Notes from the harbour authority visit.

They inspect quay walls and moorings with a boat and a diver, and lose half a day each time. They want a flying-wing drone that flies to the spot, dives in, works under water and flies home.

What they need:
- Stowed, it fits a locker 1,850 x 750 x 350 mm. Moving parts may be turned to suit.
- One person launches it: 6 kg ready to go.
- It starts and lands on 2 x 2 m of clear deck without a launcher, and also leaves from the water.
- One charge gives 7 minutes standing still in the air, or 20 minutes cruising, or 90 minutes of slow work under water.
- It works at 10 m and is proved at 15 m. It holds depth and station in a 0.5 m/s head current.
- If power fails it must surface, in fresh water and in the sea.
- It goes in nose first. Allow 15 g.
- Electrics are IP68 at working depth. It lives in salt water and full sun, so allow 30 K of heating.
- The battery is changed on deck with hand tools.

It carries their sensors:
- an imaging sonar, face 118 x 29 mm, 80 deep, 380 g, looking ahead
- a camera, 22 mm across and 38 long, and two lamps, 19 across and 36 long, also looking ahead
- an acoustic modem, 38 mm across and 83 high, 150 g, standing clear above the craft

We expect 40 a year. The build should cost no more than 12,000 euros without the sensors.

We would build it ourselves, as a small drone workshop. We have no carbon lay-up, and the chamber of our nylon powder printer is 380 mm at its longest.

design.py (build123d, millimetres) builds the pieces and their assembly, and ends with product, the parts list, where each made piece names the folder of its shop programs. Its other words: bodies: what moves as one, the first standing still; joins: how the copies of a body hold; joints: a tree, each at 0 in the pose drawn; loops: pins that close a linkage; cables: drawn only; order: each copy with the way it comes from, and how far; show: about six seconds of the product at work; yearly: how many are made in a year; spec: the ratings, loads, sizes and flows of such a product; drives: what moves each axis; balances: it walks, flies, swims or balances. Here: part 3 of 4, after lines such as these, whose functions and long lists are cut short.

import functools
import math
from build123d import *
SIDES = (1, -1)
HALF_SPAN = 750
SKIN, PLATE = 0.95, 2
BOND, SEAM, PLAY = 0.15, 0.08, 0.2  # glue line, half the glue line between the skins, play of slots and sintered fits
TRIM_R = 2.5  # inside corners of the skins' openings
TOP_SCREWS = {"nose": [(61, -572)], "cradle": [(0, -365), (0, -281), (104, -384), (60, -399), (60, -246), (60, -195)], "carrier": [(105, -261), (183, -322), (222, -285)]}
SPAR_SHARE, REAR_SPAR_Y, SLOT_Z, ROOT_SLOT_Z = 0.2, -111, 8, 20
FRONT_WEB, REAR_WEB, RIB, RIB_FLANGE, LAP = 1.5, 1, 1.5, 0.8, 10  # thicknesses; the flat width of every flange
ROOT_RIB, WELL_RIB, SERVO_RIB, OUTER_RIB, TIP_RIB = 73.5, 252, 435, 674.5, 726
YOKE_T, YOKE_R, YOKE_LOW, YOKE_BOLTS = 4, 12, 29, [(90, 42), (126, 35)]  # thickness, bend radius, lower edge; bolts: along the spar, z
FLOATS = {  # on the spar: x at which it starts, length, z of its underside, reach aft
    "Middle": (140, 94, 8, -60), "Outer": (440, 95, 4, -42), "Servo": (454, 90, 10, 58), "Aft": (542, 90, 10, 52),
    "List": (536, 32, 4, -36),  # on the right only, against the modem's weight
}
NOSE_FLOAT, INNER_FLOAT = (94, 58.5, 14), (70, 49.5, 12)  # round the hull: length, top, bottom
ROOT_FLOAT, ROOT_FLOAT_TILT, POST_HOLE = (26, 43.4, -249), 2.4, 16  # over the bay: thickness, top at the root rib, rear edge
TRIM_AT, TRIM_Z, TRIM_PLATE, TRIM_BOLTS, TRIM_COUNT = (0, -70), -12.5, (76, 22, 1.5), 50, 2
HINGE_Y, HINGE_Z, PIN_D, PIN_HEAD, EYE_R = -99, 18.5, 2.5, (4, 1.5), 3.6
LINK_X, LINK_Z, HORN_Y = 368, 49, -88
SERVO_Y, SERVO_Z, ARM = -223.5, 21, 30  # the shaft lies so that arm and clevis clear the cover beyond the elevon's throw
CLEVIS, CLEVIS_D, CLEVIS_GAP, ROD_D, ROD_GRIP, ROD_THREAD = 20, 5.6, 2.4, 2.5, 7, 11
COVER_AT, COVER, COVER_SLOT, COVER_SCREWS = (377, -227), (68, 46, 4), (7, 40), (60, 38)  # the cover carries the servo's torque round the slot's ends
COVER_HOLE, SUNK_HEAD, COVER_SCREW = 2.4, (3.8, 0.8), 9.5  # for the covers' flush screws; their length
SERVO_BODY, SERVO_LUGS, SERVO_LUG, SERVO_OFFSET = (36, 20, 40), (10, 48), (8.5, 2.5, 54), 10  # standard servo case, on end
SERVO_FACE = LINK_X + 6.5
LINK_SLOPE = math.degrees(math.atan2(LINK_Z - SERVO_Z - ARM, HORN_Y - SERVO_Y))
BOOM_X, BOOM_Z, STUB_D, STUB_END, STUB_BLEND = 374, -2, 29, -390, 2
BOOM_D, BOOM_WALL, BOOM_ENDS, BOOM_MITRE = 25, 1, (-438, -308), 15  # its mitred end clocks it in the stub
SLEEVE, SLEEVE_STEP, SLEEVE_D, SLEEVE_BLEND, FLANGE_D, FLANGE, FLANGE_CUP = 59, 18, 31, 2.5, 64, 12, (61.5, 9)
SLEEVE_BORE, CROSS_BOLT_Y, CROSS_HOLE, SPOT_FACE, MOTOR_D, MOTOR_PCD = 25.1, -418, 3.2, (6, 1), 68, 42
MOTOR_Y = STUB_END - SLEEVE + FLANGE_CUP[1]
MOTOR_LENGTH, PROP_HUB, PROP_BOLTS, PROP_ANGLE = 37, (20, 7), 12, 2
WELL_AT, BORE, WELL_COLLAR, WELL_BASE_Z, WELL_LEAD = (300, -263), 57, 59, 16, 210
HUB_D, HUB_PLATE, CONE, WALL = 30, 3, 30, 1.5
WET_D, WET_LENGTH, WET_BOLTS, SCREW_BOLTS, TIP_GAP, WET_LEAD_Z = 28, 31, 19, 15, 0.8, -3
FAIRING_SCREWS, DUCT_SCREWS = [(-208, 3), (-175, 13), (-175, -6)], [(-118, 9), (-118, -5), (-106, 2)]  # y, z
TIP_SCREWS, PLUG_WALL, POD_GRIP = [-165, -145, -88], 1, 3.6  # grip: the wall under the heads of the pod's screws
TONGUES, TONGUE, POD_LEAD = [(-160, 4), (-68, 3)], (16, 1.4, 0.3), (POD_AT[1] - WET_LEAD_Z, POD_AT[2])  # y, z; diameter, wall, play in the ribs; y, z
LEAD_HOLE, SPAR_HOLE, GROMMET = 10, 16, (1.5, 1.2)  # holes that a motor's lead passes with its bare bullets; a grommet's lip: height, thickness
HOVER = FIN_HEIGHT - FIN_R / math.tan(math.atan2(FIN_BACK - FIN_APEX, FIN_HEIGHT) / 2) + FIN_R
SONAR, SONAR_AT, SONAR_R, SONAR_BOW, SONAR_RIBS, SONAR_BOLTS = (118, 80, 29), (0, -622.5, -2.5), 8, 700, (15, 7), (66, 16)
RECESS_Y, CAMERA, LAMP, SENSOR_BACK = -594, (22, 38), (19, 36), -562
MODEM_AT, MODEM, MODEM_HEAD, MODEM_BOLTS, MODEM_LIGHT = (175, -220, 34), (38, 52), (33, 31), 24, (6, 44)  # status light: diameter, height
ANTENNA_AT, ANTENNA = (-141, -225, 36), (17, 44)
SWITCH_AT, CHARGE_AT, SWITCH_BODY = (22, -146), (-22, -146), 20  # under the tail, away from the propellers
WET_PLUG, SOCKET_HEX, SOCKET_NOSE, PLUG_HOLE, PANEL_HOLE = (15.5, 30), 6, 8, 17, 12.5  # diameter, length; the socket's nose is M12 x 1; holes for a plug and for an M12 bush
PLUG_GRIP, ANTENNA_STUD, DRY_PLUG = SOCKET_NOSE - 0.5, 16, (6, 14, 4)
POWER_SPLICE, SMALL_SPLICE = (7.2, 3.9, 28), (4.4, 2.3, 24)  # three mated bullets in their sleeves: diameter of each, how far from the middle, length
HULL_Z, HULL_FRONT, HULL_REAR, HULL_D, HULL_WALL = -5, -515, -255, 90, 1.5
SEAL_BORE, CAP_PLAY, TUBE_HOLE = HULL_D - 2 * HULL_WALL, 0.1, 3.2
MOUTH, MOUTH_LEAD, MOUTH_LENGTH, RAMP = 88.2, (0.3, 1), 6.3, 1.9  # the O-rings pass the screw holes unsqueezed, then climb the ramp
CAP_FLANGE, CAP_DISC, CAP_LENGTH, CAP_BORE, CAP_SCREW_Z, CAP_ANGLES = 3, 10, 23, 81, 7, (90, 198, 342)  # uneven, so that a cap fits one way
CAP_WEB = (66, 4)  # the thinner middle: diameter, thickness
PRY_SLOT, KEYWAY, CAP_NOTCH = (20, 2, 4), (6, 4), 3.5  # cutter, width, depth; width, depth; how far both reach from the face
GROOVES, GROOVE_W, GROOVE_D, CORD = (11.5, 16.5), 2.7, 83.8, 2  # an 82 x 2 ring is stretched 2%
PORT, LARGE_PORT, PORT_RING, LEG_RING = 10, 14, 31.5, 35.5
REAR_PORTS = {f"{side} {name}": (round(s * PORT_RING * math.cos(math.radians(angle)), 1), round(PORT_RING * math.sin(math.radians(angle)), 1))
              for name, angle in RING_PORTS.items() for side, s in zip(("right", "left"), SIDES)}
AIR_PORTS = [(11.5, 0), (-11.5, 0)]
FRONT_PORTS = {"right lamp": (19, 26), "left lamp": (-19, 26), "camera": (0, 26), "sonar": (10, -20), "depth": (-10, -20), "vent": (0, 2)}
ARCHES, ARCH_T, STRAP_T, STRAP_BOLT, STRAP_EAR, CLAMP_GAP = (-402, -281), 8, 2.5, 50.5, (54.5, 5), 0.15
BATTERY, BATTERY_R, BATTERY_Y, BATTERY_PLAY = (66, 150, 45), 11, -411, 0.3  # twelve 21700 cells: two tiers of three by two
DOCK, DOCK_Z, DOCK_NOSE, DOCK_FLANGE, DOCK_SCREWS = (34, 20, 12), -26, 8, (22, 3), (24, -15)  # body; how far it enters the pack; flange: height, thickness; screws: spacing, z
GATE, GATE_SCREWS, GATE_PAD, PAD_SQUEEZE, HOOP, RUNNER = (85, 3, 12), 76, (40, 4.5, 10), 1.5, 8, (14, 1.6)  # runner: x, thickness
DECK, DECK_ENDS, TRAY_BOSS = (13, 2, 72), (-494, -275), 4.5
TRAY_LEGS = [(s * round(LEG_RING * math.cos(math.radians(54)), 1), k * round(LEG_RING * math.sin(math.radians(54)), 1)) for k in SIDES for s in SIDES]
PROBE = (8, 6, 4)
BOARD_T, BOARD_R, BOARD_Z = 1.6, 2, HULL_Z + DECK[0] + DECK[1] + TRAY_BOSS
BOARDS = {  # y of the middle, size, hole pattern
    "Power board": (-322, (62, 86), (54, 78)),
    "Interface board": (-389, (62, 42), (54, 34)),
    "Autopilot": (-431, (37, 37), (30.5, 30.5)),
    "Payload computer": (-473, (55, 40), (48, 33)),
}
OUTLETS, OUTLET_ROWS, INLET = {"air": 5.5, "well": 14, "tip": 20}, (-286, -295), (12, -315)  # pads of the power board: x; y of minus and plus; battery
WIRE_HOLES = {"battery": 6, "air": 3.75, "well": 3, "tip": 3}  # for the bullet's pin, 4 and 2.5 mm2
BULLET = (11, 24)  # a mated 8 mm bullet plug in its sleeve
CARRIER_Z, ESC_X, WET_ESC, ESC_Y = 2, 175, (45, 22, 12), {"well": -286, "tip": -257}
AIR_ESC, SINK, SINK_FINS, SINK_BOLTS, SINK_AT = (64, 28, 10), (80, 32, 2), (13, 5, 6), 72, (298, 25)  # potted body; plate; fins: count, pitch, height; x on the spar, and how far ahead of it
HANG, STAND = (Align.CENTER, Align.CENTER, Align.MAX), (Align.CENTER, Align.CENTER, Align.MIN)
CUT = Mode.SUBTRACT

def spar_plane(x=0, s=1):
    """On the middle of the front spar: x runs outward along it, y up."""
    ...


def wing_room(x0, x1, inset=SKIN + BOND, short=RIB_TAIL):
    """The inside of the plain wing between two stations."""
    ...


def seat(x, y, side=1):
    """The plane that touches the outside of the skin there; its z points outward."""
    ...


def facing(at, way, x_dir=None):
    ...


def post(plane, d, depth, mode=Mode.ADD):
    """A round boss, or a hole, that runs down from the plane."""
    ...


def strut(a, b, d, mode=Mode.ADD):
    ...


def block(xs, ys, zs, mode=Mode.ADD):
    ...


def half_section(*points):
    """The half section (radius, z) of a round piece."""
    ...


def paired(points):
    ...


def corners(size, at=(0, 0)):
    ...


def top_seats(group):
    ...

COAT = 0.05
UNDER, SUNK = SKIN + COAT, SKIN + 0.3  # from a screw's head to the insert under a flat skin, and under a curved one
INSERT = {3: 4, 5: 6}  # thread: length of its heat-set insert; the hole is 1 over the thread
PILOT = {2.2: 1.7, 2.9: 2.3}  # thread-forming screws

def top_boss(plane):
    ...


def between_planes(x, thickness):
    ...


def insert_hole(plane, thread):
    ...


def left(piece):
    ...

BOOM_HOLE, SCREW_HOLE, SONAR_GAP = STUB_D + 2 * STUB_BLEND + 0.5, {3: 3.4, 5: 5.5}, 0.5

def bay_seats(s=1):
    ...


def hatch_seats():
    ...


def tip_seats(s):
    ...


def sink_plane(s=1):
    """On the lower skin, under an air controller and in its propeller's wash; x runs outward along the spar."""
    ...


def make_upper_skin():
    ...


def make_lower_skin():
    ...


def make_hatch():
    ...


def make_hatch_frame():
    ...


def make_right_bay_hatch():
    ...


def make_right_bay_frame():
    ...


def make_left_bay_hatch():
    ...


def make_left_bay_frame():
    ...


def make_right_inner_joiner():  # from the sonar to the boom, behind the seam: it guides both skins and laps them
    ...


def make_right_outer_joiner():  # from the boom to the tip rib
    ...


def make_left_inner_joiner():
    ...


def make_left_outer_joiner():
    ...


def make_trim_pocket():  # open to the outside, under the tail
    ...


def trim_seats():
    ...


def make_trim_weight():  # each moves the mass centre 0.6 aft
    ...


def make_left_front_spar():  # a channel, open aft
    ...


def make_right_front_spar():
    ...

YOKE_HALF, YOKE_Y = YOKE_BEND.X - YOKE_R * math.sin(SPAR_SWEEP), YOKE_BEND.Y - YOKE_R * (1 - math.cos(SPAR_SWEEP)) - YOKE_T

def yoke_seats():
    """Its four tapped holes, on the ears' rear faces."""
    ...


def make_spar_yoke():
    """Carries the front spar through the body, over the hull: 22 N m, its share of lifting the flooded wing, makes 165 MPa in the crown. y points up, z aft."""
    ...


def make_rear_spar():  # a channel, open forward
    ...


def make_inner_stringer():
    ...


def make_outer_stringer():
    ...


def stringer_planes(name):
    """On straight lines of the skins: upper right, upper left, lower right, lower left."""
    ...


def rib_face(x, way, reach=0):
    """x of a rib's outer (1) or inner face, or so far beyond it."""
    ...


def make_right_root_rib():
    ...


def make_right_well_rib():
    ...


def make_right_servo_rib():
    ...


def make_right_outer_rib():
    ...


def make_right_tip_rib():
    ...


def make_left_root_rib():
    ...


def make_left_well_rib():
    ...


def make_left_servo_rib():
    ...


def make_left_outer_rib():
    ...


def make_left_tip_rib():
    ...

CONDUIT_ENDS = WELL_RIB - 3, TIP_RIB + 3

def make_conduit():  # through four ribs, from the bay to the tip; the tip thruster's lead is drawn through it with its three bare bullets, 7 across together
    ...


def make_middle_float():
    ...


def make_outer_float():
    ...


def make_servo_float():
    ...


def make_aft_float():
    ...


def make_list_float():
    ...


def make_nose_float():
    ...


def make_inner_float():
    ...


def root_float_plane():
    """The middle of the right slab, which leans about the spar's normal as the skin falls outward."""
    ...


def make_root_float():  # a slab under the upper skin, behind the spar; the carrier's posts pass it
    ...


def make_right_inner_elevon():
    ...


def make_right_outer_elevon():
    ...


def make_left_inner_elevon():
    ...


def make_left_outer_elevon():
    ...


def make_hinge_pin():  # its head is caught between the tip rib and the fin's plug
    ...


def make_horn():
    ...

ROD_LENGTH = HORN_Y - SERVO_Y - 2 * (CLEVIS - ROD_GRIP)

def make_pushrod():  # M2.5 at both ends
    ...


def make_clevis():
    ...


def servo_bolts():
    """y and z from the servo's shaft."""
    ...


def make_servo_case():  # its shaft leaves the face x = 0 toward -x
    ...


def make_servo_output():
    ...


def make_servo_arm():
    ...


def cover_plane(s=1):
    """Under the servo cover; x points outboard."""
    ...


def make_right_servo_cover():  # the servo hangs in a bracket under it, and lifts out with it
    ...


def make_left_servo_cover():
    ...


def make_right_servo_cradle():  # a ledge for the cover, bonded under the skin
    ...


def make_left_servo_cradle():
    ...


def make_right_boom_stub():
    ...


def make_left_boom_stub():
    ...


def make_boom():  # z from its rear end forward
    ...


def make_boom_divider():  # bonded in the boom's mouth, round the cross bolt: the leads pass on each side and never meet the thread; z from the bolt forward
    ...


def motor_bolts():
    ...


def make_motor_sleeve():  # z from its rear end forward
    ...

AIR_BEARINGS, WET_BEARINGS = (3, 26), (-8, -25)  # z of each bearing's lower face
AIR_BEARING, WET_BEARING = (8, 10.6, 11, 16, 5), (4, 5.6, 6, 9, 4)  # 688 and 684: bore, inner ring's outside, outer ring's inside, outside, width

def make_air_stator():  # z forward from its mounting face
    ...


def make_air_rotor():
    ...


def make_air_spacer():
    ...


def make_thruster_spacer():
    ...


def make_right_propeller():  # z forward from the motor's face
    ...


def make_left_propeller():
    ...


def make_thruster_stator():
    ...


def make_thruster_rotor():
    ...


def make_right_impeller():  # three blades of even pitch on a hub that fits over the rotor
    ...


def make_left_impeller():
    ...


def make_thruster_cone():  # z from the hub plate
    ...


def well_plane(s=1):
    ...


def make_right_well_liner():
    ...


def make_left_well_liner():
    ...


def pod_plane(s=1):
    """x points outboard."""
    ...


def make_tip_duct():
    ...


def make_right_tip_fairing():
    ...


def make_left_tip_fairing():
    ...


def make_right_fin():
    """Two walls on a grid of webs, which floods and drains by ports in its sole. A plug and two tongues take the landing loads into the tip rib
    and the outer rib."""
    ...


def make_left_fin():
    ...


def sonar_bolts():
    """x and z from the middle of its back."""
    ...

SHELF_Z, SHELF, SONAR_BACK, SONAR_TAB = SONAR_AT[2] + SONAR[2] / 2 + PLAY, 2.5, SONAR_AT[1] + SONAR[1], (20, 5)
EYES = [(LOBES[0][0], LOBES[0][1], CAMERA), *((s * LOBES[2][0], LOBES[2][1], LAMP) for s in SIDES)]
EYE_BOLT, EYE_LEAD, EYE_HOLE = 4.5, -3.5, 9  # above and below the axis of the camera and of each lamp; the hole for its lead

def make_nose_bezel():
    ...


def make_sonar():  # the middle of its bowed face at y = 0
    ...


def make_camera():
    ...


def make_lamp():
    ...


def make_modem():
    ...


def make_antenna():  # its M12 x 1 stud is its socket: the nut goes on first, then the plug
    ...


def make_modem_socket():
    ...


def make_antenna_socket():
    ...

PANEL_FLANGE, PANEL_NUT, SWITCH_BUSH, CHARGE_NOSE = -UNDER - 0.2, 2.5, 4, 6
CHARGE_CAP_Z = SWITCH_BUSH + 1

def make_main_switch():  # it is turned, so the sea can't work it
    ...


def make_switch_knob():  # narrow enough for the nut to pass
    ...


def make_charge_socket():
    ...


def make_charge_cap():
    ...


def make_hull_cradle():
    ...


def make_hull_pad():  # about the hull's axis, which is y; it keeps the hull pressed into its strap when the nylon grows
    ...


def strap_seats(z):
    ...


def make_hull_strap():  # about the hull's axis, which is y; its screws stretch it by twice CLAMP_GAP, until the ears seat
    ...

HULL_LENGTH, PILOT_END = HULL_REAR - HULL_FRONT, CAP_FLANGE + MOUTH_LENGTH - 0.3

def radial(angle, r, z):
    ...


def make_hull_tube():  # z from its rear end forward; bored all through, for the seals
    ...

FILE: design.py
def cap_plane(end):
    """On the outer face of the rear (1) or front (-1) cap: z points into the hull, y up."""
    return facing((0, (HULL_REAR if end > 0 else HULL_FRONT) + end * CAP_FLANGE, HULL_Z), (0, -end, 0), (end, 0, 0))


def cap_ports(end):
    """x, y and thread of each port, in the rear (1) or front (-1) cap."""
    if end > 0:
        return [(*at, PORT) for at in REAR_PORTS.values()] + [(*at, LARGE_PORT) for at in AIR_PORTS]
    return [(-x, z, PORT) for x, z in FRONT_PORTS.values()]

def cap(end):
    """A plug with a pilot for the tube's mouth, two O-ring grooves (19% squeeze), two pry slots, and ports with 1 mm threads."""
    cutter, slot, deep = PRY_SLOT
    r, plug, pilot = HULL_D / 2, (SEAL_BORE - CAP_PLAY) / 2, (MOUTH - CAP_PLAY) / 2
    grooves = [point for z in GROOVES for point in ((plug, z), (GROOVE_D / 2, z), (GROOVE_D / 2, z + GROOVE_W), (plug, z + GROOVE_W))]
    with BuildPart() as lid:
        revolve(half_section(
            (0, 0), (r - 0.8, 0), (r, 0.8), (r, CAP_FLANGE), (pilot, CAP_FLANGE), (pilot, PILOT_END), (plug, PILOT_END + 1), *grooves, (plug, CAP_LENGTH - 1.5), (plug - 0.8, CAP_LENGTH), (CAP_BORE / 2, CAP_LENGTH),
            (CAP_BORE / 2, CAP_DISC), (CAP_WEB[0] / 2, CAP_DISC), (CAP_WEB[0] / 2, CAP_WEB[1]), (0, CAP_WEB[1])), Axis.Z)
        for x, y, d in cap_ports(end):
            post(Plane((x, y, CAP_DISC)), d, CAP_DISC, CUT)
        for s in SIDES:
            post(Plane((s * (r - deep + cutter / 2), 0, CAP_NOTCH)), cutter, slot, CUT)
        for angle in CAP_ANGLES:
            post(radial(angle, pilot, CAP_SCREW_Z), 3, 7, CUT)
        if end > 0:
            for x, y in TRAY_LEGS:
                post(Plane((x, y, CAP_DISC)), 3, 7, CUT)
            with BuildSketch():
                with Locations((0, r)):
                    SlotOverall(2 * KEYWAY[1], KEYWAY[0], rotation=90)
            extrude(amount=CAP_NOTCH, mode=CUT)
    return lid.part


def make_rear_cap():
    return cap(1)


def make_front_cap():
    return cap(-1)


PENETRATOR, PORT_BORE, LARGE_PENETRATOR, LARGE_BORE = 17, 7, 22, 10.5


def port_fitting(bore, high, d=PORT):
    """A fitting of 1 mm pitch with a face seal under its hexagon; z = 0 bears on the cap."""
    with BuildPart() as fitting:
        with BuildSketch():
            RegularPolygon(d / 2 + 2, 6, major_radius=False, rotation=30)
        extrude(amount=6)
        Cylinder(d / 2 + 1, high, align=STAND)
        chamfer(fitting.edges().sort_by(Axis.Z)[-1], 1)
        Cylinder(d / 2, CAP_DISC, align=HANG)
        if bore:
            post(Plane.XY.offset(high), bore, high + CAP_DISC, CUT)
    return fitting.part


def make_penetrator():
    return port_fitting(PORT_BORE, PENETRATOR)


def make_large_penetrator():
    return port_fitting(LARGE_BORE, LARGE_PENETRATOR, LARGE_PORT)


def make_bulkhead_socket():
    with BuildPart() as socket:
        add(port_fitting(0, SOCKET_HEX + SOCKET_NOSE))
        post(Plane.XY.offset(SOCKET_HEX + SOCKET_NOSE), 8, SOCKET_NOSE - 2, CUT)
    return socket.part


def make_wet_plug():  # z = 0 is the mouth of its locking sleeve
    d, length = WET_PLUG
    with BuildPart() as plug:
        revolve(half_section((0, PLUG_GRIP), (6, PLUG_GRIP), (6, 0), (d / 2, 0), (d / 2, 13), (6, 14), (6, 20), (4, length), (0, length)), Axis.Z)
    return plug.part


def splice(size):
    """Three pairs of gold bullets, each sealed in a glue-lined sleeve as on a submersible pump's lead; z runs along them."""
    d, radius, length = size
    with BuildPart() as bundle:
        with PolarLocations(radius, 3):
            Cylinder(d / 2, length)
    return bundle.part


def make_power_splice():
    return splice(POWER_SPLICE)


def make_small_splice():
    return splice(SMALL_SPLICE)


def make_dry_plug():
    with BuildPart() as plug:
        Box(*DRY_PLUG)
    return plug.part


def make_depth_sensor():
    return port_fitting(0, 9)


def make_vent_plug():  # a relief valve: its poppet lifts at 0.5 bar, 300 N on a cap, and lets the gas out sideways
    with BuildPart() as valve:
        add(port_fitting(0, 14))
        post(Plane.XY.offset(5), 5, 5 + CAP_DISC, CUT)
        strut((-PORT, 0, 9), (PORT, 0, 9), 3, CUT)
    return valve.part


def board_holes(name):
    y, _, pattern = BOARDS[name]
    return corners(pattern, (0, y))


TRAY_FOOT = HULL_REAR + CAP_FLANGE - CAP_DISC  # the rear cap's inner face
TRAY_RING, TRAY_FLANGE, LEG, COLLAR, CHEEK = 2, 12, 7, (80, 1.6, 16), (70, -17)  # collar: diameter, wall, length; cheek: length, lowest z from the hull's axis
BATTERY_TOP, BATTERY_REAR = HULL_Z + DECK[0] - BATTERY_PLAY, BATTERY_Y + BATTERY[1] / 2
GATE_Y, DOCK_Y = BATTERY_Y - BATTERY[1] / 2 - GATE_PAD[1] + PAD_SQUEEZE, BATTERY_REAR + 9  # the faces that gate and dock are screwed to
PROBES = [(0, TRAY_FOOT - PROBE[1] / 2 - 0.5, HULL_Z - COLLAR[0] / 2 + COLLAR[1] + PROBE[2] / 2 + 1), (0, GATE_Y + HOOP + PROBE[1] / 2, HULL_Z - 40.5)]


def gate_seats():
    return [facing((s * GATE_SCREWS / 2, GATE_Y, HULL_Z), (0, -1, 0)) for s in SIDES]


def dock_seats():
    return [facing((s * DOCK_SCREWS[0] / 2, DOCK_Y, DOCK_SCREWS[1]), (0, 1, 0)) for s in SIDES]


def make_tray():
    """Two deep cheeks carry the deck into a collar, which four screws hold on the rear cap.
    Under the deck the battery slides in from the hull's mouth, through a hoop and along two runners, onto its dock."""
    floor, thick, width = HULL_Z + DECK[0], DECK[1], DECK[2]
    on_axis, collar_end, guide = lambda y: (0, y, HULL_Z), TRAY_FOOT - COLLAR[2], SEAL_BORE - 0.6
    with BuildPart() as tray:
        strut(on_axis(TRAY_FOOT), on_axis(collar_end), COLLAR[0])
        strut(on_axis(collar_end + TRAY_RING), on_axis(collar_end), guide)
        strut(on_axis(TRAY_FOOT), on_axis(collar_end), COLLAR[0] - 2 * COLLAR[1], CUT)
        with BuildSketch(Plane.XY.offset(floor)):
            with Locations((0, sum(DECK_ENDS) / 2)):
                Rectangle(width, DECK_ENDS[1] - DECK_ENDS[0])
            with Locations((0, DOCK_Y)):
                Rectangle(46, 70, align=(Align.CENTER, Align.MIN), mode=CUT)
            with Locations((0, BOARDS["Interface board"][0]), (0, BOARDS["Payload computer"][0] + 2)):
                RectangleRounded(38, 34, 5, mode=CUT)
            with Locations((0, BOARDS["Autopilot"][0])):
                RectangleRounded(50, 18, 5, mode=CUT)
        extrude(amount=thick)
        for x in (width / 2 - TRAY_RING, -width / 2):
            root, low = TRAY_FOOT - LEG, HULL_Z + CHEEK[1]
            with BuildSketch(Plane.YZ.offset(x)):
                Polygon((root, floor + thick), (GATE_Y, floor + thick), (GATE_Y, floor - TRAY_FLANGE), (collar_end - CHEEK[0], floor - TRAY_FLANGE), (collar_end, low), (root, low), align=None)
            extrude(amount=TRAY_RING)
        middle, bottom = BATTERY_TOP - BATTERY[2] / 2, BATTERY_TOP - BATTERY[2] - BATTERY_PLAY
        for y, length in ((GATE_Y, HOOP), (BATTERY_REAR, TRAY_RING)):
            with BuildSketch(Plane.XZ.offset(-y)):
                with Locations((0, HULL_Z)):
                    Circle(guide / 2)
                with Locations((0, floor + thick)):
                    Rectangle(HULL_D, HULL_D, align=(Align.CENTER, Align.MIN), mode=CUT)
                with Locations(*paired([(9, HULL_Z - guide / 2)])):  # lets water through to the probes
                    Circle(3, mode=CUT)
            extrude(amount=-length)
        for s in SIDES:
            block(between_planes(s * RUNNER[0], RUNNER[1]), (GATE_Y, BATTERY_REAR), (HULL_Z - 40.3, bottom))
        for grow, reach, taper in ((BATTERY_PLAY, HOOP, 0), (BATTERY_PLAY + 0.5, 1.5, 20)):  # the hoop's opening, and its lead-in
            with BuildSketch(facing((0, GATE_Y, middle), (0, 1, 0), (1, 0, 0))):
                RectangleRounded(BATTERY[0] + 2 * grow, BATTERY[2] + 2 * grow, BATTERY_R + grow)
            extrude(amount=reach, taper=taper, mode=CUT)
        for plane in gate_seats():
            insert_hole(plane, 3)
        block(between_planes(0, DOCK[0] + 6), (BATTERY_REAR, DOCK_Y), (DOCK_Z - DOCK[2] / 2 - 3, DOCK_SCREWS[1] + 5))
        block(between_planes(0, DOCK[0] + 2 * PLAY), (BATTERY_REAR, DOCK_Y), between_planes(DOCK_Z, DOCK[2] + 2 * PLAY), CUT)
        for plane in dock_seats():
            post(plane, PILOT[2.9], DOCK_Y - BATTERY_REAR - WALL, CUT)  # blind, so that no screw can reach the pack
        with BuildPart(mode=CUT):  # room for the cap's skirt
            strut(on_axis(TRAY_FOOT), on_axis(collar_end + TRAY_RING), HULL_D)
            strut(on_axis(TRAY_FOOT), on_axis(collar_end + TRAY_RING), COLLAR[0], CUT)
        for x, z in TRAY_LEGS:
            strut((x, TRAY_FOOT, HULL_Z + z), (x, TRAY_FOOT - LEG, HULL_Z + z), 7.6)
            strut((x, TRAY_FOOT, HULL_Z + z), (x, TRAY_FOOT - LEG, HULL_Z + z), SCREW_HOLE[3], CUT)
            strut((x, TRAY_FOOT - LEG, HULL_Z + z), (x, DECK_ENDS[0], HULL_Z + z), 6, CUT)
        _, y, z = PROBES[0]
        block((-PROBE[0] / 2, PROBE[0] / 2), (TRAY_FOOT, y - PROBE[1] / 2), (z - PROBE[2] / 2 - 1.5, z - PROBE[2] / 2))
        for name in BOARDS:
            for x, y in board_holes(name):
                post(Plane((x, y, BOARD_Z)), 8, TRAY_BOSS + thick)
                post(Plane((x, y, BOARD_Z)), 4, TRAY_BOSS + thick - 1, CUT)
    return tray.part


def make_leak_probe():  # one against the rear cap, for standing nose up, and one on the hull's floor
    with BuildPart() as probe:
        Box(*PROBE)
    return probe.part


def make_battery():  # its socket faces aft; a webbing loop lies flat on its nose, to pull it by
    width, length, height = BATTERY
    with BuildPart() as battery:
        Box(*BATTERY, align=HANG)
        fillet(battery.edges().filter_by(Axis.Y), BATTERY_R)
        block(between_planes(0, DOCK[0] + 2 * PLAY), (length / 2 - DOCK_NOSE - 0.5, length / 2), between_planes(DOCK_Z - BATTERY_TOP, DOCK[2] + 2 * PLAY), CUT)
        block((-10, 10), (-length / 2 - 1.5, -length / 2), (4 - height, -height / 2))
    return battery.part


def make_battery_dock():  # y = 0 is the face of its flange; its two leads leave upward
    width, length, height = DOCK
    with BuildPart() as dock:
        block(between_planes(0, width), (BATTERY_REAR - DOCK_NOSE - DOCK_Y, length), between_planes(0, height))
        chamfer(dock.faces().sort_by(Axis.Y)[0].edges(), 1.5)
        block(between_planes(0, width), (0, DOCK_FLANGE[1]), (-height / 2, DOCK_FLANGE[0] - height / 2))
        for s in SIDES:
            post(facing((s * DOCK_SCREWS[0] / 2, 0, DOCK_SCREWS[1] - DOCK_Z), (0, -1, 0)), 3.2, DOCK_FLANGE[1], CUT)
    return dock.part


def make_battery_gate():  # a bar across the hoop, whose pad presses the pack onto its dock; z = 0 bears on the hoop
    with BuildPart() as gate:
        with BuildSketch():
            SlotOverall(GATE[0], GATE[2])
            with Locations(*paired([(GATE_SCREWS / 2, 0)])):
                Circle(SCREW_HOLE[3] / 2, mode=CUT)
        extrude(amount=GATE[1])
    return gate.part


def make_battery_pad():
    with BuildPart() as pad:
        Box(GATE_PAD[0], GATE_PAD[2], GATE_PAD[1], align=HANG)
    return pad.part


def make_battery_plug():  # its pin stands in the board
    d, length = BULLET
    with BuildPart() as plug:
        Cylinder(d / 2, length, align=HANG)
        chamfer(plug.edges().sort_by(Axis.Z)[0], 1)
        Cylinder(WIRE_HOLES["battery"] / 2 - 0.05, BOARD_T, align=STAND)
    return plug.part


def bare_board(name, chips=(), wires=()):
    middle, size, pattern = BOARDS[name]
    with BuildPart() as board:
        with BuildSketch():
            RectangleRounded(*size, BOARD_R)
            with Locations(*corners(pattern)):
                Circle(1.6, mode=CUT)
            for x, y, kind in paired(wires):
                with Locations((x, y - middle)):
                    Circle(WIRE_HOLES[kind] / 2, mode=CUT)
        extrude(amount=BOARD_T)
        for x, y, *box in chips:
            with Locations((x, y, BOARD_T)):
                Box(*box, align=STAND)
    return board.part


def make_power_board():
    return bare_board("Power board", wires=[(*INLET, "battery"), *((x, y, kind) for kind, x in OUTLETS.items() for y in OUTLET_ROWS)])


def make_interface_board():
    return bare_board("Interface board")


def make_autopilot():  # four M3 on the 30.5 square of flight controllers
    return bare_board("Autopilot", [(0, 0, 22, 22, 7), (0, 15.5, 20, 5, 4.5), (0, -15.5, 20, 5, 4.5)])


def make_payload_computer():
    return bare_board("Payload computer", [(0, 2, 30, 20, 5), (0, -16.5, 26, 6, 6), (0, 17, 20, 5, 4.5)])


def esc_bolts(size):
    return [(s * (size[0] / 2 + 4), s * (size[1] / 2 - 4)) for s in SIDES]


def make_thruster_controller():  # potted, with a finned back and two lugs
    size = WET_ESC
    with BuildPart() as esc:
        Box(*size, align=STAND)
        fillet(esc.edges().filter_by(Axis.Z), 2)
        with Locations((0, 0, size[2])):
            with GridLocations(1, 4, 1, size[1] // 4 - 1):
                Box(size[0] - 8, 2, 4, mode=CUT)
        with BuildSketch():
            with Locations(*esc_bolts(size)):
                SlotOverall(12, 7)
                Circle(1.6, mode=CUT)
        extrude(amount=PLATE)
    return esc.part


def sink_bolts():
    return [(s * SINK_BOLTS / 2, 0) for s in SIDES]


def make_air_controller():  # potted on a finned plate, which lies flush in the lower skin; z = 0 is the plate's inner face
    count, pitch, high = SINK_FINS
    with BuildPart() as esc:
        with BuildSketch():
            RectangleRounded(*SINK[:2], TRIM_R)
            with Locations(*sink_bolts()):
                Circle(1.6, mode=CUT)
        extrude(amount=SINK[2])
        with BuildSketch():
            RectangleRounded(*AIR_ESC[:2], 2)
        extrude(amount=-AIR_ESC[2])
        with BuildSketch(Plane.XY.offset(SINK[2])):
            with GridLocations(pitch, 1, count, 1):
                Rectangle(1.2, SINK[1])
        extrude(amount=high)
    return esc.part


@functools.cache
def make_right_controller_frame():  # a ledge for the air controller, bonded inside the lower skin
    ledge = sink_plane().offset(-SINK[2])
    with BuildPart() as frame:
        with BuildSketch(ledge.offset(-2.4)):
            RectangleRounded(SINK[0] + 9, SINK[1] + 10, 8)
        extrude(amount=5)
        add(wing_room(WELL_RIB, BOOM_X), mode=Mode.INTERSECT)
        with BuildSketch(ledge):
            RectangleRounded(SINK[0] + 1, SINK[1] + 1, TRIM_R)
        extrude(amount=5, mode=CUT)
        for at in sink_bolts():
            hole = facing(ledge.from_local_coords(at), ledge.z_dir)
            post(hole, 7, 8)
            post(hole, PILOT[2.9], 8, CUT)
        with BuildSketch(ledge):
            RectangleRounded(AIR_ESC[0] + 0.8, AIR_ESC[1] + 0.8, 2)
        extrude(amount=-5, mode=CUT)
    return frame.part


def make_left_controller_frame():
    return left(make_right_controller_frame())


def esc_planes(s):
    """The thruster controllers hang under their carrier, over the bay's hatch."""
    return [Plane((s * ESC_X, y, CARRIER_Z), x_dir=(1, 0, 0), z_dir=(0, 0, -1)) for y in ESC_Y.values()]


def esc_seats(s):
    return [facing(plane.from_local_coords(at), plane.z_dir) for plane in esc_planes(s) for at in esc_bolts(WET_ESC)]


def carrier(s):
    """A shelf for two controllers, hung from the upper skin on three posts."""
    posts = [(s * x, y) for x, y in TOP_SCREWS["carrier"]]
    with BuildPart() as shelf:
        with BuildSketch(Plane.XY.offset(CARRIER_Z)) as outline:
            Polygon(*[(s * x, y) for x, y in ((94, -259), (144, -299), (184, -332), (231, -286), (207, -244), (142, -244))][::s], align=None)
            fillet(outline.vertices(), 5)
            for y in ESC_Y.values():
                with Locations((s * ESC_X, y)):
                    SlotOverall(42, 19, mode=CUT)
        extrude(amount=PLATE)
        for x, y in posts:
            plane = seat(x, y)
            low = plane.offset(-8).origin
            strut(low, (low.X, low.Y, CARRIER_Z + 1), 8)
            top_boss(plane)
            insert_hole(plane.offset(-UNDER), 5)
        for plane in esc_seats(s):
            post(plane, 7, 8)
            post(plane, PILOT[2.9], 8, CUT)
    return shelf.part


def make_right_carrier():
    return carrier(1)


def make_left_carrier():
    return carrier(-1)


# ---- Standard parts; screws, nuts and bearings are stainless

HEADS = {"ISO4762": {2: (3.8, 2), 3: (5.5, 3)}, "ISO7380": {2.5: (4.7, 1.5), 3: (5.7, 1.65), 5: (9.5, 2.75)}, "TAPPING": {2.9: (5.5, 2.4)}}


@functools.cache
def make_screw(standard, d, length):
    across, high = HEADS[standard][d]
    point = 0.8 * d if standard == "TAPPING" else 0.12 * d
    with BuildPart() as screw:
        with BuildSketch(Plane.XZ):
            with BuildLine():
                rim = high if standard == "ISO4762" else 0.15 * high if standard == "ISO7380" else 0.45 * high
                Polyline((0.27 * across, high), (0, high), (0, -length), (0.1 * d if standard == "TAPPING" else 0.38 * d, -length), (d / 2, point - length), (d / 2, 0), (across / 2, 0), (across / 2, rim))
                Line((across / 2, rim), (0.27 * across, high)) if rim == high else RadiusArc((across / 2, rim), (0.27 * across, high), -0.6 * across)
            make_face()
        revolve(axis=Axis.Z)
        with BuildSketch(Plane.XY.offset(high)):
            if standard == "TAPPING":
                Rectangle(0.5 * across, 0.2 * d)
                Rectangle(0.2 * d, 0.5 * across)
            else:
                RegularPolygon((0.4 if standard == "ISO4762" else 0.3) * d, 6, major_radius=False)
        extrude(amount=-0.55 * high, mode=CUT)
    return screw.part


def make_cover_screw():  # its flat top at z = 0
    across, deep = SUNK_HEAD
    with BuildPart() as screw:
        revolve(half_section((0, -0.1), (across / 2, -0.1), (1.1, -0.1 - deep), (1.1, 1.5 - COVER_SCREW), (0.2, -COVER_SCREW), (0, -COVER_SCREW)), Axis.Z)
        with BuildSketch():
            Rectangle(2, 0.45)
            Rectangle(0.45, 2)
        extrude(amount=-0.8, mode=CUT)
    return screw.part


@functools.cache
def make_ring(inside, outside, z0, z1):
    """A heat-set insert, or one ring of a ball bearing."""
    with BuildPart() as ring:
        revolve(half_section((inside / 2, z0), (outside / 2, z0), (outside / 2, z1), (inside / 2, z1)), Axis.Z)
    return ring.part


def make_nut(d, flats, high, collar=0):
    with BuildPart() as nut:
        with BuildSketch():
            RegularPolygon(flats / 2, 6, major_radius=False)
            Circle(d / 2, mode=CUT)
        extrude(amount=high)
        if collar:
            revolve(half_section((d / 2, high), (0.48 * flats, high), (0.4 * flats, high + collar), (d / 2, high + collar)), Axis.Z)
    return nut.part


def make_grommet(hole, bore, panel):
    lip, thick = hole / 2 + GROMMET[0], GROMMET[1]
    with BuildPart() as grommet:
        revolve(half_section((bore / 2, -thick), (lip, -thick), (lip, 0), (hole / 2, 0), (hole / 2, panel), (lip, panel), (lip, panel + thick), (bore / 2, panel + thick)), Axis.Z)
    return grommet.part


def make_o_ring():
    with BuildPart() as ring:
        Torus((GROOVE_D + CORD) / 2, CORD / 2)
    return ring.part


# ---- Where the pieces stand. Of each pair the right one comes first.

AIR = Pos(0, 0, HOVER)
FORWARD, AFT, UP, DOWN = (0, -1, 0), (0, 1, 0), (0, 0, 1), (0, 0, -1)
FLIP = Rot(180, 0, 0)


def on(planes, *moves):
    """Each of the moves, on each of the planes."""
    return [AIR * (p.location if isinstance(p, Plane) else p) * (m.location if isinstance(m, Plane) else m) for p in planes for m in moves or [Location()]]


def ahead(x, y, z):
    return facing((x, y, z), FORWARD, (1, 0, 0))


def across(x):
    return [Plane.YZ.offset(s * x - PLATE / 2) for s in SIDES]


def float_planes(name):
    start, length, _, reach = FLOATS[name]
    planes = [(spar_plane(start, s), -s * math.copysign(1, reach)) for s in SIDES]
    return [Plane(p.from_local_coords((length * (k > 0), 0, k * (FRONT_WEB / 2 + BOND))), x_dir=p.z_dir * k, z_dir=p.x_dir * -k) for p, k in planes]


def root_float_planes():
    middle = Plane(root_float_plane())
    flip = lambda v: Vector(-v.X, v.Y, v.Z)
    return [plane.offset(-ROOT_FLOAT[0] / 2) for plane in (middle, Plane(flip(middle.origin), x_dir=flip(middle.x_dir), z_dir=-flip(middle.z_dir)))]


def before_arch(k, length, s=1):
    """For a float that is bonded to the front face of that arch."""
    y = ARCHES[k] - ARCH_T / 2 - BOND
    return facing((0, y - length * (s < 0), 0), (0, -s, 0), (s, 0, 0))


MOTORS = [ahead(s * BOOM_X, MOTOR_Y, BOOM_Z) for s in SIDES]
ROTORS = [plane.location * Rot(0, 0, -s * PROP_ANGLE) for plane, s in zip(MOTORS, SIDES)]
THRUSTERS = [well_plane(s) for s in SIDES] + [pod_plane(s) for s in SIDES]
SERVOS = [Pos(s * SERVO_FACE, SERVO_Y, SERVO_Z) * Rot(0, 0, 90 - 90 * s) for s in SIDES]
CLEVISES = [place for s in SIDES for place in (Pos(s * LINK_X, SERVO_Y, SERVO_Z + ARM) * Rot(LINK_SLOPE, 0, 0), Pos(s * LINK_X, HORN_Y, LINK_Z) * Rot(LINK_SLOPE, 0, 0) * FLIP)]
CAPS = [cap_plane(end) for end in SIDES]
TOP_SEATS = [plane for group in TOP_SCREWS for plane in top_seats(group)]
TIP_SEATS = [plane for s in SIDES for plane in tip_seats(s)]
SINKS = [sink_plane(s).offset(-SINK[2]) for s in SIDES]
ESC_SEATS = [plane for s in SIDES for plane in esc_seats(s)]
YOKE = facing((0, YOKE_Y, 0), AFT, (-1, 0, 0))
HATCH_SEATS = hatch_seats() + [plane for s in SIDES for plane in bay_seats(s)]
BOARD_SEATS = [Plane((x, y, BOARD_Z)) for name in BOARDS for x, y in board_holes(name)]
SWITCH_SEAT, CHARGE_SEAT = seat(*SWITCH_AT, -1), seat(*CHARGE_AT, -1)
GATE_SEAT = ahead(0, GATE_Y, HULL_Z)
SOCKET_KINDS = {"Power": ("right tip", "left tip", "right well", "left well"), "Signal": ("right servo", "left servo", "right panel", "left panel", "right mast"), "Aerial": ("left mast",)}
ANTENNA_PLUG = facing(Vector(ANTENNA_AT) - Vector(0, 0, ANTENNA_STUD - PLUG_GRIP), DOWN)
WET_Z, SINK_RISE = CARRIER_Z - WET_ESC[2] / 2, 19
SUPPLY_SPLICES = [facing((s * 112, -260, -20), FORWARD, UP) for s in SIDES]
PHASE_SPLICES = [facing(plane.from_local_coords((14, 0, -AIR_ESC[2] - SINK_RISE)), plane.x_dir, plane.z_dir) for plane in SINKS]
TO_WELL = [Vector(*WELL_AT, z) + Vector(r, 0).rotate(Axis.Z, WELL_LEAD) for r, z in ((92, -8), (37, WELL_BASE_Z + WET_LEAD_Z), (WET_D / 2, WELL_BASE_Z + WET_LEAD_Z))]
TO_TIP = [Vector(222, ESC_Y["tip"], WET_Z), Vector(222, *POD_LEAD)]
SMALL_SPLICES = [facing(a + (b - a) * part, b - a) for run, part in ((TO_WELL, 0.42), (TO_TIP, 0.4)) for s in SIDES for a, b in [[Vector(s * p.X, p.Y, p.Z) for p in run[:2]]]]
FRONT_LEADS = {"right lamp": 27, "left lamp": 27, "depth": 29}  # the height at which each runs aft to the interface board
DRY_PLUGS = {name: (FRONT_PORTS[name][0], DECK_ENDS[0] + DRY_PLUG[1] / 2 + 3, z) for name, z in FRONT_LEADS.items()}

if __name__ == "__main__":
    button, cap_screw, tapping = (functools.partial(make_screw, standard) for standard in ("ISO7380", "ISO4762", "TAPPING"))
    copies = lambda piece, places: [place * piece for place in places]
    port_places = lambda plane, ports: on([plane], *[Pos(plane.x_dir.X * x, z, 0) * FLIP for x, z in ports])
    sockets = lambda kind: port_places(CAPS[0], [REAR_PORTS[name] for name in SOCKET_KINDS[kind]])
    plugs = lambda kind: [place * Pos(0, 0, SOCKET_HEX + SOCKET_NOSE - PLUG_GRIP) for place in sockets(kind)]
    assembly = Compound(children=[
        AIR * make_upper_skin(),  # Upper skin-1
        AIR * make_lower_skin(),  # Lower skin-1
        AIR * make_hatch_frame(),  # Hatch frame-1
        AIR * make_hatch(),  # Hatch-1
        AIR * make_right_bay_frame(),  # Right bay frame-1
        AIR * make_left_bay_frame(),  # Left bay frame-1
        AIR * make_right_bay_hatch(),  # Right bay hatch-1
        AIR * make_left_bay_hatch(),  # Left bay hatch-1
        AIR * make_right_inner_joiner(),  # Right inner joiner-1
        AIR * make_right_outer_joiner(),  # Right outer joiner-1
        AIR * make_left_inner_joiner(),  # Left inner joiner-1
        AIR * make_left_outer_joiner(),  # Left outer joiner-1
        AIR * make_trim_pocket(),  # Trim pocket-1
        *copies(make_trim_weight(), on([Pos(*TRIM_AT, TRIM_Z - k * TRIM_PLATE[2]) for k in range(1, TRIM_COUNT + 1)])),  # Trim weight
        *copies(button(3, 8), on(trim_seats(), Pos(0, 0, TRIM_COUNT * TRIM_PLATE[2]))),  # Trim screw
        *copies(make_spar_yoke(), on([YOKE])),  # Spar yoke
        *copies(button(3, 6), on([YOKE], *[plane.offset(FRONT_WEB + BOND) for plane in yoke_seats()])),  # Yoke screw
        *copies(make_right_front_spar(), on([spar_plane().offset(FRONT_WEB / 2)], Rot(0, 180, 0))),  # Right front spar
        *copies(make_left_front_spar(), on([spar_plane(0, -1).offset(-FRONT_WEB / 2)])),  # Left front spar
        *copies(make_rear_spar(), on([Plane.XZ.offset(-REAR_SPAR_Y - REAR_WEB / 2)])),  # Rear spar
        AIR * make_right_root_rib(),  # Right root rib-1
        AIR * make_left_root_rib(),  # Left root rib-1
        AIR * make_right_well_rib(),  # Right well rib-1
        AIR * make_left_well_rib(),  # Left well rib-1
        AIR * make_right_servo_rib(),  # Right servo rib-1
        AIR * make_left_servo_rib(),  # Left servo rib-1
        AIR * make_right_outer_rib(),  # Right outer rib-1
        AIR * make_left_outer_rib(),  # Left outer rib-1
        AIR * make_right_tip_rib(),  # Right tip rib-1
        AIR * make_left_tip_rib(),  # Left tip rib-1
        *copies(make_inner_stringer(), on(stringer_planes("Inner"))),  # Inner stringer
        *copies(make_outer_stringer(), on(stringer_planes("Outer"))),  # Outer stringer
        *copies(make_conduit(), on([facing((s * CONDUIT_ENDS[0], *POD_LEAD), (s, 0, 0)) for s in SIDES])),  # Conduit
        *copies(make_nose_float(), on([before_arch(0, NOSE_FLOAT[0])])),  # Nose float
        *copies(make_inner_float(), on([before_arch(1, INNER_FLOAT[0], s) for s in SIDES])),  # Inner float
        *copies(make_root_float(), on(root_float_planes())),  # Root float
        *copies(make_middle_float(), on(float_planes("Middle"))),  # Middle float
        *copies(make_outer_float(), on(float_planes("Outer"))),  # Outer float
        *copies(make_servo_float(), on(float_planes("Servo"))),  # Servo float
        *copies(make_aft_float(), on(float_planes("Aft"))),  # Aft float
        *copies(make_list_float(), on(float_planes("List")[:1])),  # List float
        *copies(button(5, 8), on(TOP_SEATS)),  # Top screw
        *copies(make_ring(5, 6, -INSERT[5], 0), on([plane.offset(-SUNK if k < 2 else -UNDER) for k, plane in enumerate(TOP_SEATS)])),  # Top insert
        *copies(button(3, 6), on(HATCH_SEATS, Pos(0, 0, COAT))),  # Hatch screw
        *copies(button(3, 6), on(TIP_SEATS)),  # Tip screw
        *copies(make_ring(3, 4, -INSERT[3], 0), on([plane.offset(-SUNK) for plane in HATCH_SEATS + TIP_SEATS] + strap_seats(HULL_Z + CLAMP_GAP) + BOARD_SEATS + gate_seats() + trim_seats())),  # Small insert
        AIR * make_right_inner_elevon(),  # Right inner elevon-1
        AIR * make_right_outer_elevon(),  # Right outer elevon-1
        AIR * make_left_inner_elevon(),  # Left inner elevon-1
        AIR * make_left_outer_elevon(),  # Left outer elevon-1
        *copies(make_hinge_pin(), on([facing((s * rib_face(TIP_RIB, 1), HINGE_Y, HINGE_Z), (s, 0, 0)) for s in SIDES])),  # Hinge pin
        *copies(make_horn(), on(across(LINK_X))),  # Horn
        *copies(make_pushrod(), on(CLEVISES[::2], facing((0, CLEVIS - ROD_GRIP, 0), AFT))),  # Pushrod
        *copies(make_clevis(), on(CLEVISES)),  # Clevis
        *copies(make_nut(ROD_D, 5, 2), on(CLEVISES, facing((0, CLEVIS, 0), AFT))),  # Pushrod nut
        *copies(cap_screw(2, 8), on(CLEVISES, Plane.YZ.offset(CLEVIS_D / 2))),  # Clevis screw
        *copies(make_nut(2, 4, 1.6, 0.6), on(CLEVISES, facing((-CLEVIS_D / 2, 0, 0), (-1, 0, 0), AFT))),  # Clevis nut
        AIR * make_right_servo_cradle(),  # Right servo cradle-1
        AIR * make_left_servo_cradle(),  # Left servo cradle-1
        *copies(make_servo_case(), on(SERVOS)),  # Servo case
        *copies(make_servo_output(), on(SERVOS)),  # Servo output
        *copies(make_servo_arm(), on(SERVOS, Pos(LINK_X - SERVO_FACE, 0, 0))),  # Servo arm
        *copies(button(3, 6), on(SERVOS, facing((LINK_X - SERVO_FACE - PLATE / 2, 0, 0), (-1, 0, 0)))),  # Arm screw
        *copies(tapping(2.9, 9.5), on(SERVOS, *[facing((SERVO_LUG[0] + SERVO_LUG[1], y, z), (1, 0, 0)) for y, z in servo_bolts()])),  # Servo screw
        AIR * make_right_servo_cover(),  # Right servo cover-1
        AIR * make_left_servo_cover(),  # Left servo cover-1
        *copies(make_cover_screw(), on([cover_plane(s) for s in SIDES], *[Pos(x, y, COVER[2]) for x, y in corners(COVER_SCREWS)])),  # Cover screw
        AIR * make_right_boom_stub(),  # Right boom stub-1
        AIR * make_left_boom_stub(),  # Left boom stub-1

        *copies(make_boom(), on([facing((s * BOOM_X, BOOM_ENDS[1], BOOM_Z), FORWARD, (s, 0, 0)) for s in SIDES])),  # Boom
        *copies(make_boom_divider(), on([ahead(s * BOOM_X, CROSS_BOLT_Y, BOOM_Z) for s in SIDES])),  # Boom divider
        *copies(make_motor_sleeve(), on([ahead(s * BOOM_X, STUB_END, BOOM_Z) for s in SIDES])),  # Motor sleeve
        *copies(button(3, 30), on([Pos(s * BOOM_X, CROSS_BOLT_Y, BOOM_Z + SLEEVE_D / 2 - SPOT_FACE[1]) for s in SIDES])),  # Cross bolt
        *copies(cap_screw(3, 8), on(MOTORS, *[Pos(x, y, FLANGE_CUP[1] - FLANGE) * FLIP for x, y in motor_bolts()])),  # Motor screw
        *copies(make_air_stator(), on(MOTORS)),  # Air stator
        *copies(make_air_rotor(), on(ROTORS)),  # Air rotor
        *copies(make_ring(*AIR_BEARING[2:4], 0, AIR_BEARING[4]), on(MOTORS, *[Pos(0, 0, z) for z in AIR_BEARINGS])),  # Air bearing outer ring
        *copies(make_ring(*AIR_BEARING[:2], 0, AIR_BEARING[4]), on(MOTORS, *[Pos(0, 0, z) for z in AIR_BEARINGS])),  # Air bearing inner ring
        *copies(make_air_spacer(), on(MOTORS)),  # Air spacer
        *copies(button(5, 10), on(MOTORS, Pos(0, 0, AIR_BEARINGS[0]) * FLIP)),  # Air shaft screw
        *copies(make_right_propeller(), on(ROTORS[:1], Pos(0, 0, MOTOR_LENGTH))),  # Right propeller
        *copies(make_left_propeller(), on(ROTORS[1:], Pos(0, 0, MOTOR_LENGTH))),  # Left propeller
        *copies(button(3, 12), on(ROTORS, *[Pos(s * PROP_BOLTS / 2, 0, MOTOR_LENGTH + PROP_HUB[1]) for s in SIDES])),  # Propeller screw
        AIR * make_right_well_liner(),  # Right well liner-1
        AIR * make_left_well_liner(),  # Left well liner-1
        *copies(make_thruster_stator(), on(THRUSTERS)),  # Thruster stator
        *copies(make_thruster_rotor(), on(THRUSTERS)),  # Thruster rotor
        *copies(make_ring(*WET_BEARING[2:4], 0, WET_BEARING[4]), on(THRUSTERS, *[Pos(0, 0, z) for z in WET_BEARINGS])),  # Thruster bearing outer ring
        *copies(make_ring(*WET_BEARING[:2], 0, WET_BEARING[4]), on(THRUSTERS, *[Pos(0, 0, z) for z in WET_BEARINGS])),  # Thruster bearing inner ring
        *copies(make_thruster_spacer(), on(THRUSTERS)),  # Thruster spacer
        *copies(button(2.5, 6), on(THRUSTERS, Pos(0, 0, WET_BEARINGS[0] + 4))),  # Thruster shaft screw
        *copies(make_right_impeller(), on(THRUSTERS[::2])),  # Right impeller
        *copies(make_left_impeller(), on(THRUSTERS[1::2])),  # Left impeller
        *copies(button(3, 8), on(THRUSTERS, *[Pos(s * SCREW_BOLTS / 2, 0, -WET_LENGTH - HUB_PLATE) * FLIP for s in SIDES])),  # Impeller screw
        *copies(make_thruster_cone(), on(THRUSTERS, Pos(0, 0, HUB_PLATE))),  # Thruster cone
        *copies(cap_screw(3, 10), on(THRUSTERS, *[Pos(0, s * WET_BOLTS / 2, 2 * HUB_PLATE) for s in SIDES])),  # Cone screw
        *copies(make_tip_duct(), on(THRUSTERS[2:])),  # Tip duct
        AIR * make_right_tip_fairing(),  # Right tip fairing-1
        AIR * make_left_tip_fairing(),  # Left tip fairing-1
        AIR * make_right_fin(),  # Right fin-1
        AIR * make_left_fin(),  # Left fin-1
        *copies(tapping(2.9, 9.5), on([facing((s * (HALF_SPAN - POD_GRIP), *at), (-s, 0, 0)) for s in SIDES for at in DUCT_SCREWS + FAIRING_SCREWS])),  # Pod screw
        *copies(make_grommet(LEAD_HOLE, 4.5, POD_GRIP), on([facing((s * HALF_SPAN, *POD_LEAD), (-s, 0, 0)) for s in SIDES])),  # Fin grommet
        *copies(make_grommet(SPAR_HOLE, 12.5, FRONT_WEB), on([spar_plane(BOOM_X, s) for s in SIDES], Pos(0, BOOM_Z, -FRONT_WEB / 2))),  # Spar grommet
        AIR * make_nose_bezel(),  # Nose bezel-1
        AIR * Pos(*SONAR_AT) * make_sonar(),  # Sonar-1
        *copies(cap_screw(3, 10), on([facing((x, SONAR_BACK + SONAR_TAB[1], SONAR_AT[2] + z), AFT) for x, z in sonar_bolts()])),  # Sonar screw
        *copies(make_camera(), on([ahead(x, SENSOR_BACK, z) for x, z, _ in EYES[:1]])),  # Camera
        *copies(make_lamp(), on([ahead(x, SENSOR_BACK, z) for x, z, _ in EYES[1:]])),  # Lamp
        *copies(button(3, 8), on([facing((x, SENSOR_BACK + 2, z + EYE_BOLT), AFT) for x, z, _ in EYES])),  # Sensor screw
        AIR * make_modem_socket(),  # Modem socket-1
        AIR * Pos(*MODEM_AT) * make_modem(),  # Acoustic modem-1
        *copies(cap_screw(3, 8), on([Pos(*MODEM_AT)], *[Pos(s * MODEM_BOLTS / 2, 0, -HUB_PLATE) * FLIP for s in SIDES])),  # Modem screw
        AIR * make_antenna_socket(),  # Antenna socket-1
        AIR * Pos(*ANTENNA_AT) * make_antenna(),  # Antenna-1
        AIR * Pos(*ANTENNA_AT) * Pos(0, 0, -HUB_PLATE - PANEL_NUT) * make_nut(12, 14, PANEL_NUT),  # Antenna nut-1
        *copies(make_main_switch(), on([SWITCH_SEAT])),  # Main switch
        *copies(make_switch_knob(), on([SWITCH_SEAT])),  # Switch knob
        *copies(make_charge_socket(), on([CHARGE_SEAT])),  # Charge socket
        *copies(make_charge_cap(), on([CHARGE_SEAT.offset(CHARGE_CAP_Z)])),  # Charge cap
        *copies(make_nut(12, 14, PANEL_NUT), on([plane.offset(COAT) for plane in (SWITCH_SEAT, CHARGE_SEAT)])),  # Switch nut
        AIR * make_right_carrier(),  # Right carrier-1
        AIR * make_left_carrier(),  # Left carrier-1
        AIR * make_right_controller_frame(),  # Right controller frame-1
        AIR * make_left_controller_frame(),  # Left controller frame-1
        *copies(make_air_controller(), on(SINKS)),  # Air controller
        *copies(make_thruster_controller(), on([plane for s in SIDES for plane in esc_planes(s)])),  # Thruster controller
        *copies(tapping(2.9, 9.5), on(ESC_SEATS, Pos(0, 0, PLATE)) + on(SINKS, *[Pos(x, y, SINK[2]) for x, y in sink_bolts()])),  # Controller screw
        AIR * make_hull_cradle(),  # Hull cradle-1
        *copies(make_hull_pad(), on([Pos(0, y, HULL_Z) for y in ARCHES])),  # Hull pad
        *copies(make_hull_strap(), on([Pos(0, y, HULL_Z) for y in ARCHES])),  # Hull strap
        *copies(cap_screw(3, 10), on(strap_seats(HULL_Z - CLAMP_GAP - STRAP_EAR[1]))),  # Strap screw
        *copies(make_hull_tube(), on([ahead(0, HULL_REAR, HULL_Z)])),  # Hull tube
        *copies(make_rear_cap(), on(CAPS[:1])),  # Rear cap
        *copies(make_front_cap(), on(CAPS[1:])),  # Front cap
        *copies(make_o_ring(), on(CAPS, *[Pos(0, 0, z + GROOVE_W / 2) for z in GROOVES])),  # O-ring
        *copies(cap_screw(3, 6), on(CAPS, *[radial(angle, HULL_D / 2, CAP_SCREW_Z) for angle in CAP_ANGLES])),  # Cap screw
        *copies(make_penetrator(), port_places(CAPS[1], list(FRONT_PORTS.values())[:4])),  # Penetrator
        *copies(make_bulkhead_socket(), sockets("Power")),  # Power socket
        *copies(make_bulkhead_socket(), sockets("Signal")),  # Signal socket
        *copies(make_bulkhead_socket(), sockets("Aerial")),  # Aerial socket
        *copies(make_wet_plug(), plugs("Power")),  # Power plug
        *copies(make_wet_plug(), plugs("Signal")),  # Signal plug
        *copies(make_wet_plug(), plugs("Aerial") + on([ANTENNA_PLUG])),  # Aerial plug
        *copies(make_power_splice(), on(SUPPLY_SPLICES + PHASE_SPLICES)),  # Power splice
        *copies(make_small_splice(), on(SMALL_SPLICES)),  # Small splice
        *copies(make_dry_plug(), on([Pos(*at) for at in DRY_PLUGS.values()])),  # Dry plug
        *copies(make_large_penetrator(), port_places(CAPS[0], AIR_PORTS)),  # Large penetrator
        *copies(make_depth_sensor(), port_places(CAPS[1], [FRONT_PORTS["depth"]])),  # Depth sensor
        *copies(make_vent_plug(), port_places(CAPS[1], [FRONT_PORTS["vent"]])),  # Vent plug
        AIR * make_tray(),  # Tray-1
        *copies(cap_screw(3, 12), on([ahead(x, TRAY_FOOT - LEG, HULL_Z + z) for x, z in TRAY_LEGS])),  # Tray screw
        *copies(make_leak_probe(), on([Pos(*at) for at in PROBES])),  # Leak probe
        AIR * Pos(0, BATTERY_Y, BATTERY_TOP) * make_battery(),  # Battery-1
        AIR * Pos(0, DOCK_Y, DOCK_Z) * make_battery_dock(),  # Battery dock-1
        *copies(tapping(2.9, 9.5), on(dock_seats(), Pos(0, 0, DOCK_FLANGE[1]))),  # Dock screw
        *copies(make_battery_gate(), on([GATE_SEAT])),  # Battery gate
        *copies(make_battery_pad(), on([GATE_SEAT])),  # Battery pad
        *copies(button(3, 8), on(gate_seats(), Pos(0, 0, GATE[1]))),  # Gate screw
        AIR * Pos(0, BOARDS["Power board"][0], BOARD_Z) * make_power_board(),  # Power board-1
        *copies(make_battery_plug(), on([Pos(x, y, BOARD_Z) for x, y in paired([INLET])])),  # Battery plug
        AIR * Pos(0, BOARDS["Interface board"][0], BOARD_Z) * make_interface_board(),  # Interface board-1
        AIR * Pos(0, BOARDS["Autopilot"][0], BOARD_Z) * make_autopilot(),  # Autopilot-1
        AIR * Pos(0, BOARDS["Payload computer"][0], BOARD_Z) * make_payload_computer(),  # Payload computer-1
        *copies(button(3, 6), on(BOARD_SEATS, Pos(0, 0, BOARD_T))),  # Board screw
    ])


# ---- The product

HANDS = ("Right", "Left")
BLUE, DARK, BLACK, STEEL = "#1e55c8 paint", "#3c3c3c paint", "black plastic", "stainless steel"
NYLON, ALUMINIUM = "PA12", "aluminium 6061-T6"


def aloft(point):
    return [round(v, 2) for v in Vector(point) + Vector(0, 0, HOVER)]


def n(piece, *numbers):
    return [f"{piece}-{k}" for k in numbers or (1,)]


def share(piece, k, each):
    """The copies that belong to the k-th set."""
    return n(piece, *range(k * each + 1, (k + 1) * each + 1))


def made(material, finish, *names, **more):
    return {name: {"folder": name.lower().replace(" ", "_"), "material": material, "finish": finish, **more} for name in names}


def handed(*names):
    return [f"{hand} {name}" for name in names for hand in HANDS]


def bought(name, finish, grams, material, **more):
    return {"bought": name, "finish": finish, "grams": grams, "material": material, **more}


def standard(name, *pieces, finish=STEEL):
    return {piece: {"bought": name, "finish": finish} for piece in pieces}


PITCH = {2: 0.4, 2.2: -0.8, 2.5: 0.45, 3: 0.5, 5: 0.8, 10: 1, 12: 1, 14: 1}


def thread(d, start, way, length, male=False):
    return {"male": male, "d": d, "pitch": PITCH[d], "from": list(Vector(start)), "to": list(Vector(start) + Vector(way) * length)}


def cap_threads(end):
    radials = [radial(angle, MOUTH / 2, CAP_SCREW_Z) for angle in CAP_ANGLES]
    legs = [thread(3, (x, y, CAP_DISC), DOWN, 5.5) for x, y in TRAY_LEGS if end > 0]
    return [thread(d, (x, y, 0), UP, CAP_WEB[1] if math.hypot(x, y) + d / 2 < CAP_WEB[0] / 2 else CAP_DISC) for x, y, d in cap_ports(end)] + [thread(3, p.origin, -p.z_dir, 5.5) for p in radials] + legs


PORT_THREAD, PANEL_THREAD = [thread(PORT, (0, 0, 0), DOWN, CAP_DISC, True)], [thread(12, (0, 0, 0), UP, PANEL_NUT)]
SOCKET_THREADS, PLUG_THREAD = [*PORT_THREAD, thread(12, (0, 0, SOCKET_HEX), UP, SOCKET_NOSE, True)], [thread(12, (0, 0, 0), UP, PLUG_GRIP)]
CONTACTS = {"Power": "3 contacts of 20 A", "Signal": "4 contacts of 10 A", "Aerial": "a coax and 4 contacts"}
SWITCH = "rotary switch 24 V 1 A with detents, depth-rated to 100 m, M12 x 1"
EYE_THREAD = [thread(3, (0, EYE_BOLT, 0), UP, 7)]
SERVO = "depth-rated brushless servo 18 to 32 V, 4.4 N m stall, 1.5 N m rated, steel gearbox 300:1, magnetic encoder, 25T spline"
AIR_MOTOR = "6010 brushless outrunner motor 22.2 V 1100 W, 420 rpm/V, 8 mm shaft, potted, 24 slots and 28 magnets"
WET_MOTOR = "2214 flooded brushless motor 22.2 V 200 W, 300 rpm/V, potted, 12 slots and 14 coated magnets"
RIB_NAMES = [f"{name} rib" for name in ("root", "well", "servo", "outer", "tip")]

pieces = {
    **made("PC", BLUE, "Upper skin", "Lower skin", "Hatch"),
    **made("PC", "clear", *handed("front spar"), "Rear spar", "Inner stringer", "Outer stringer", "Conduit"),
    **made(NYLON, "grey plastic", *handed(*RIB_NAMES)),
    **made(NYLON, "#3c3c3c plastic", *handed("fin")),
    **made("foam", "#e8c85a paint", *(f"{name} float" for name in ("Nose", "Inner", "Root", *FLOATS))),
    **made(NYLON, DARK, *handed("inner elevon", "outer elevon", "servo cover")),
    **made(NYLON, BLUE, *handed("boom stub", "bay hatch")),
    **made(NYLON, BLACK, *handed("well liner", "impeller", "tip fairing", "servo cradle"), "Thruster cone", "Tip duct"),
    **made(NYLON, "grey plastic", *handed("carrier", "bay frame", "controller frame", "inner joiner", "outer joiner")),
    **made(NYLON, "grey plastic", "Hatch frame", "Trim pocket", "Modem socket", "Antenna socket", "Hull cradle", "Hull strap", "Tray", "Boom divider"),
    **made(NYLON, "#5a5d60 plastic", "Nose bezel"),
    **made("stainless steel 316", STEEL, "Hinge pin", "Trim weight"),
    **made("stainless steel 316", STEEL, "Pushrod", threads=[thread(ROD_D, (0, 0, z), way, ROD_THREAD, True) for z, way in ((0, UP), (ROD_LENGTH, DOWN))]),
    **made("aluminium 5052-H32", "aluminium", "Horn", "Battery gate"),
    **made(ALUMINIUM, "black anodised", "Boom", "Hull tube"),
    **made(ALUMINIUM, "black anodised", "Spar yoke", threads=[thread(3, plane.origin, -plane.z_dir, YOKE_T) for plane in yoke_seats()]),
    **made(ALUMINIUM, "black anodised", "Motor sleeve", threads=[thread(3, (0, -BOOM_D / 2, STUB_END - CROSS_BOLT_Y), FORWARD, (SLEEVE_D - BOOM_D) / 2)]),
    **made(ALUMINIUM, "black anodised", "Rear cap", threads=cap_threads(1)),
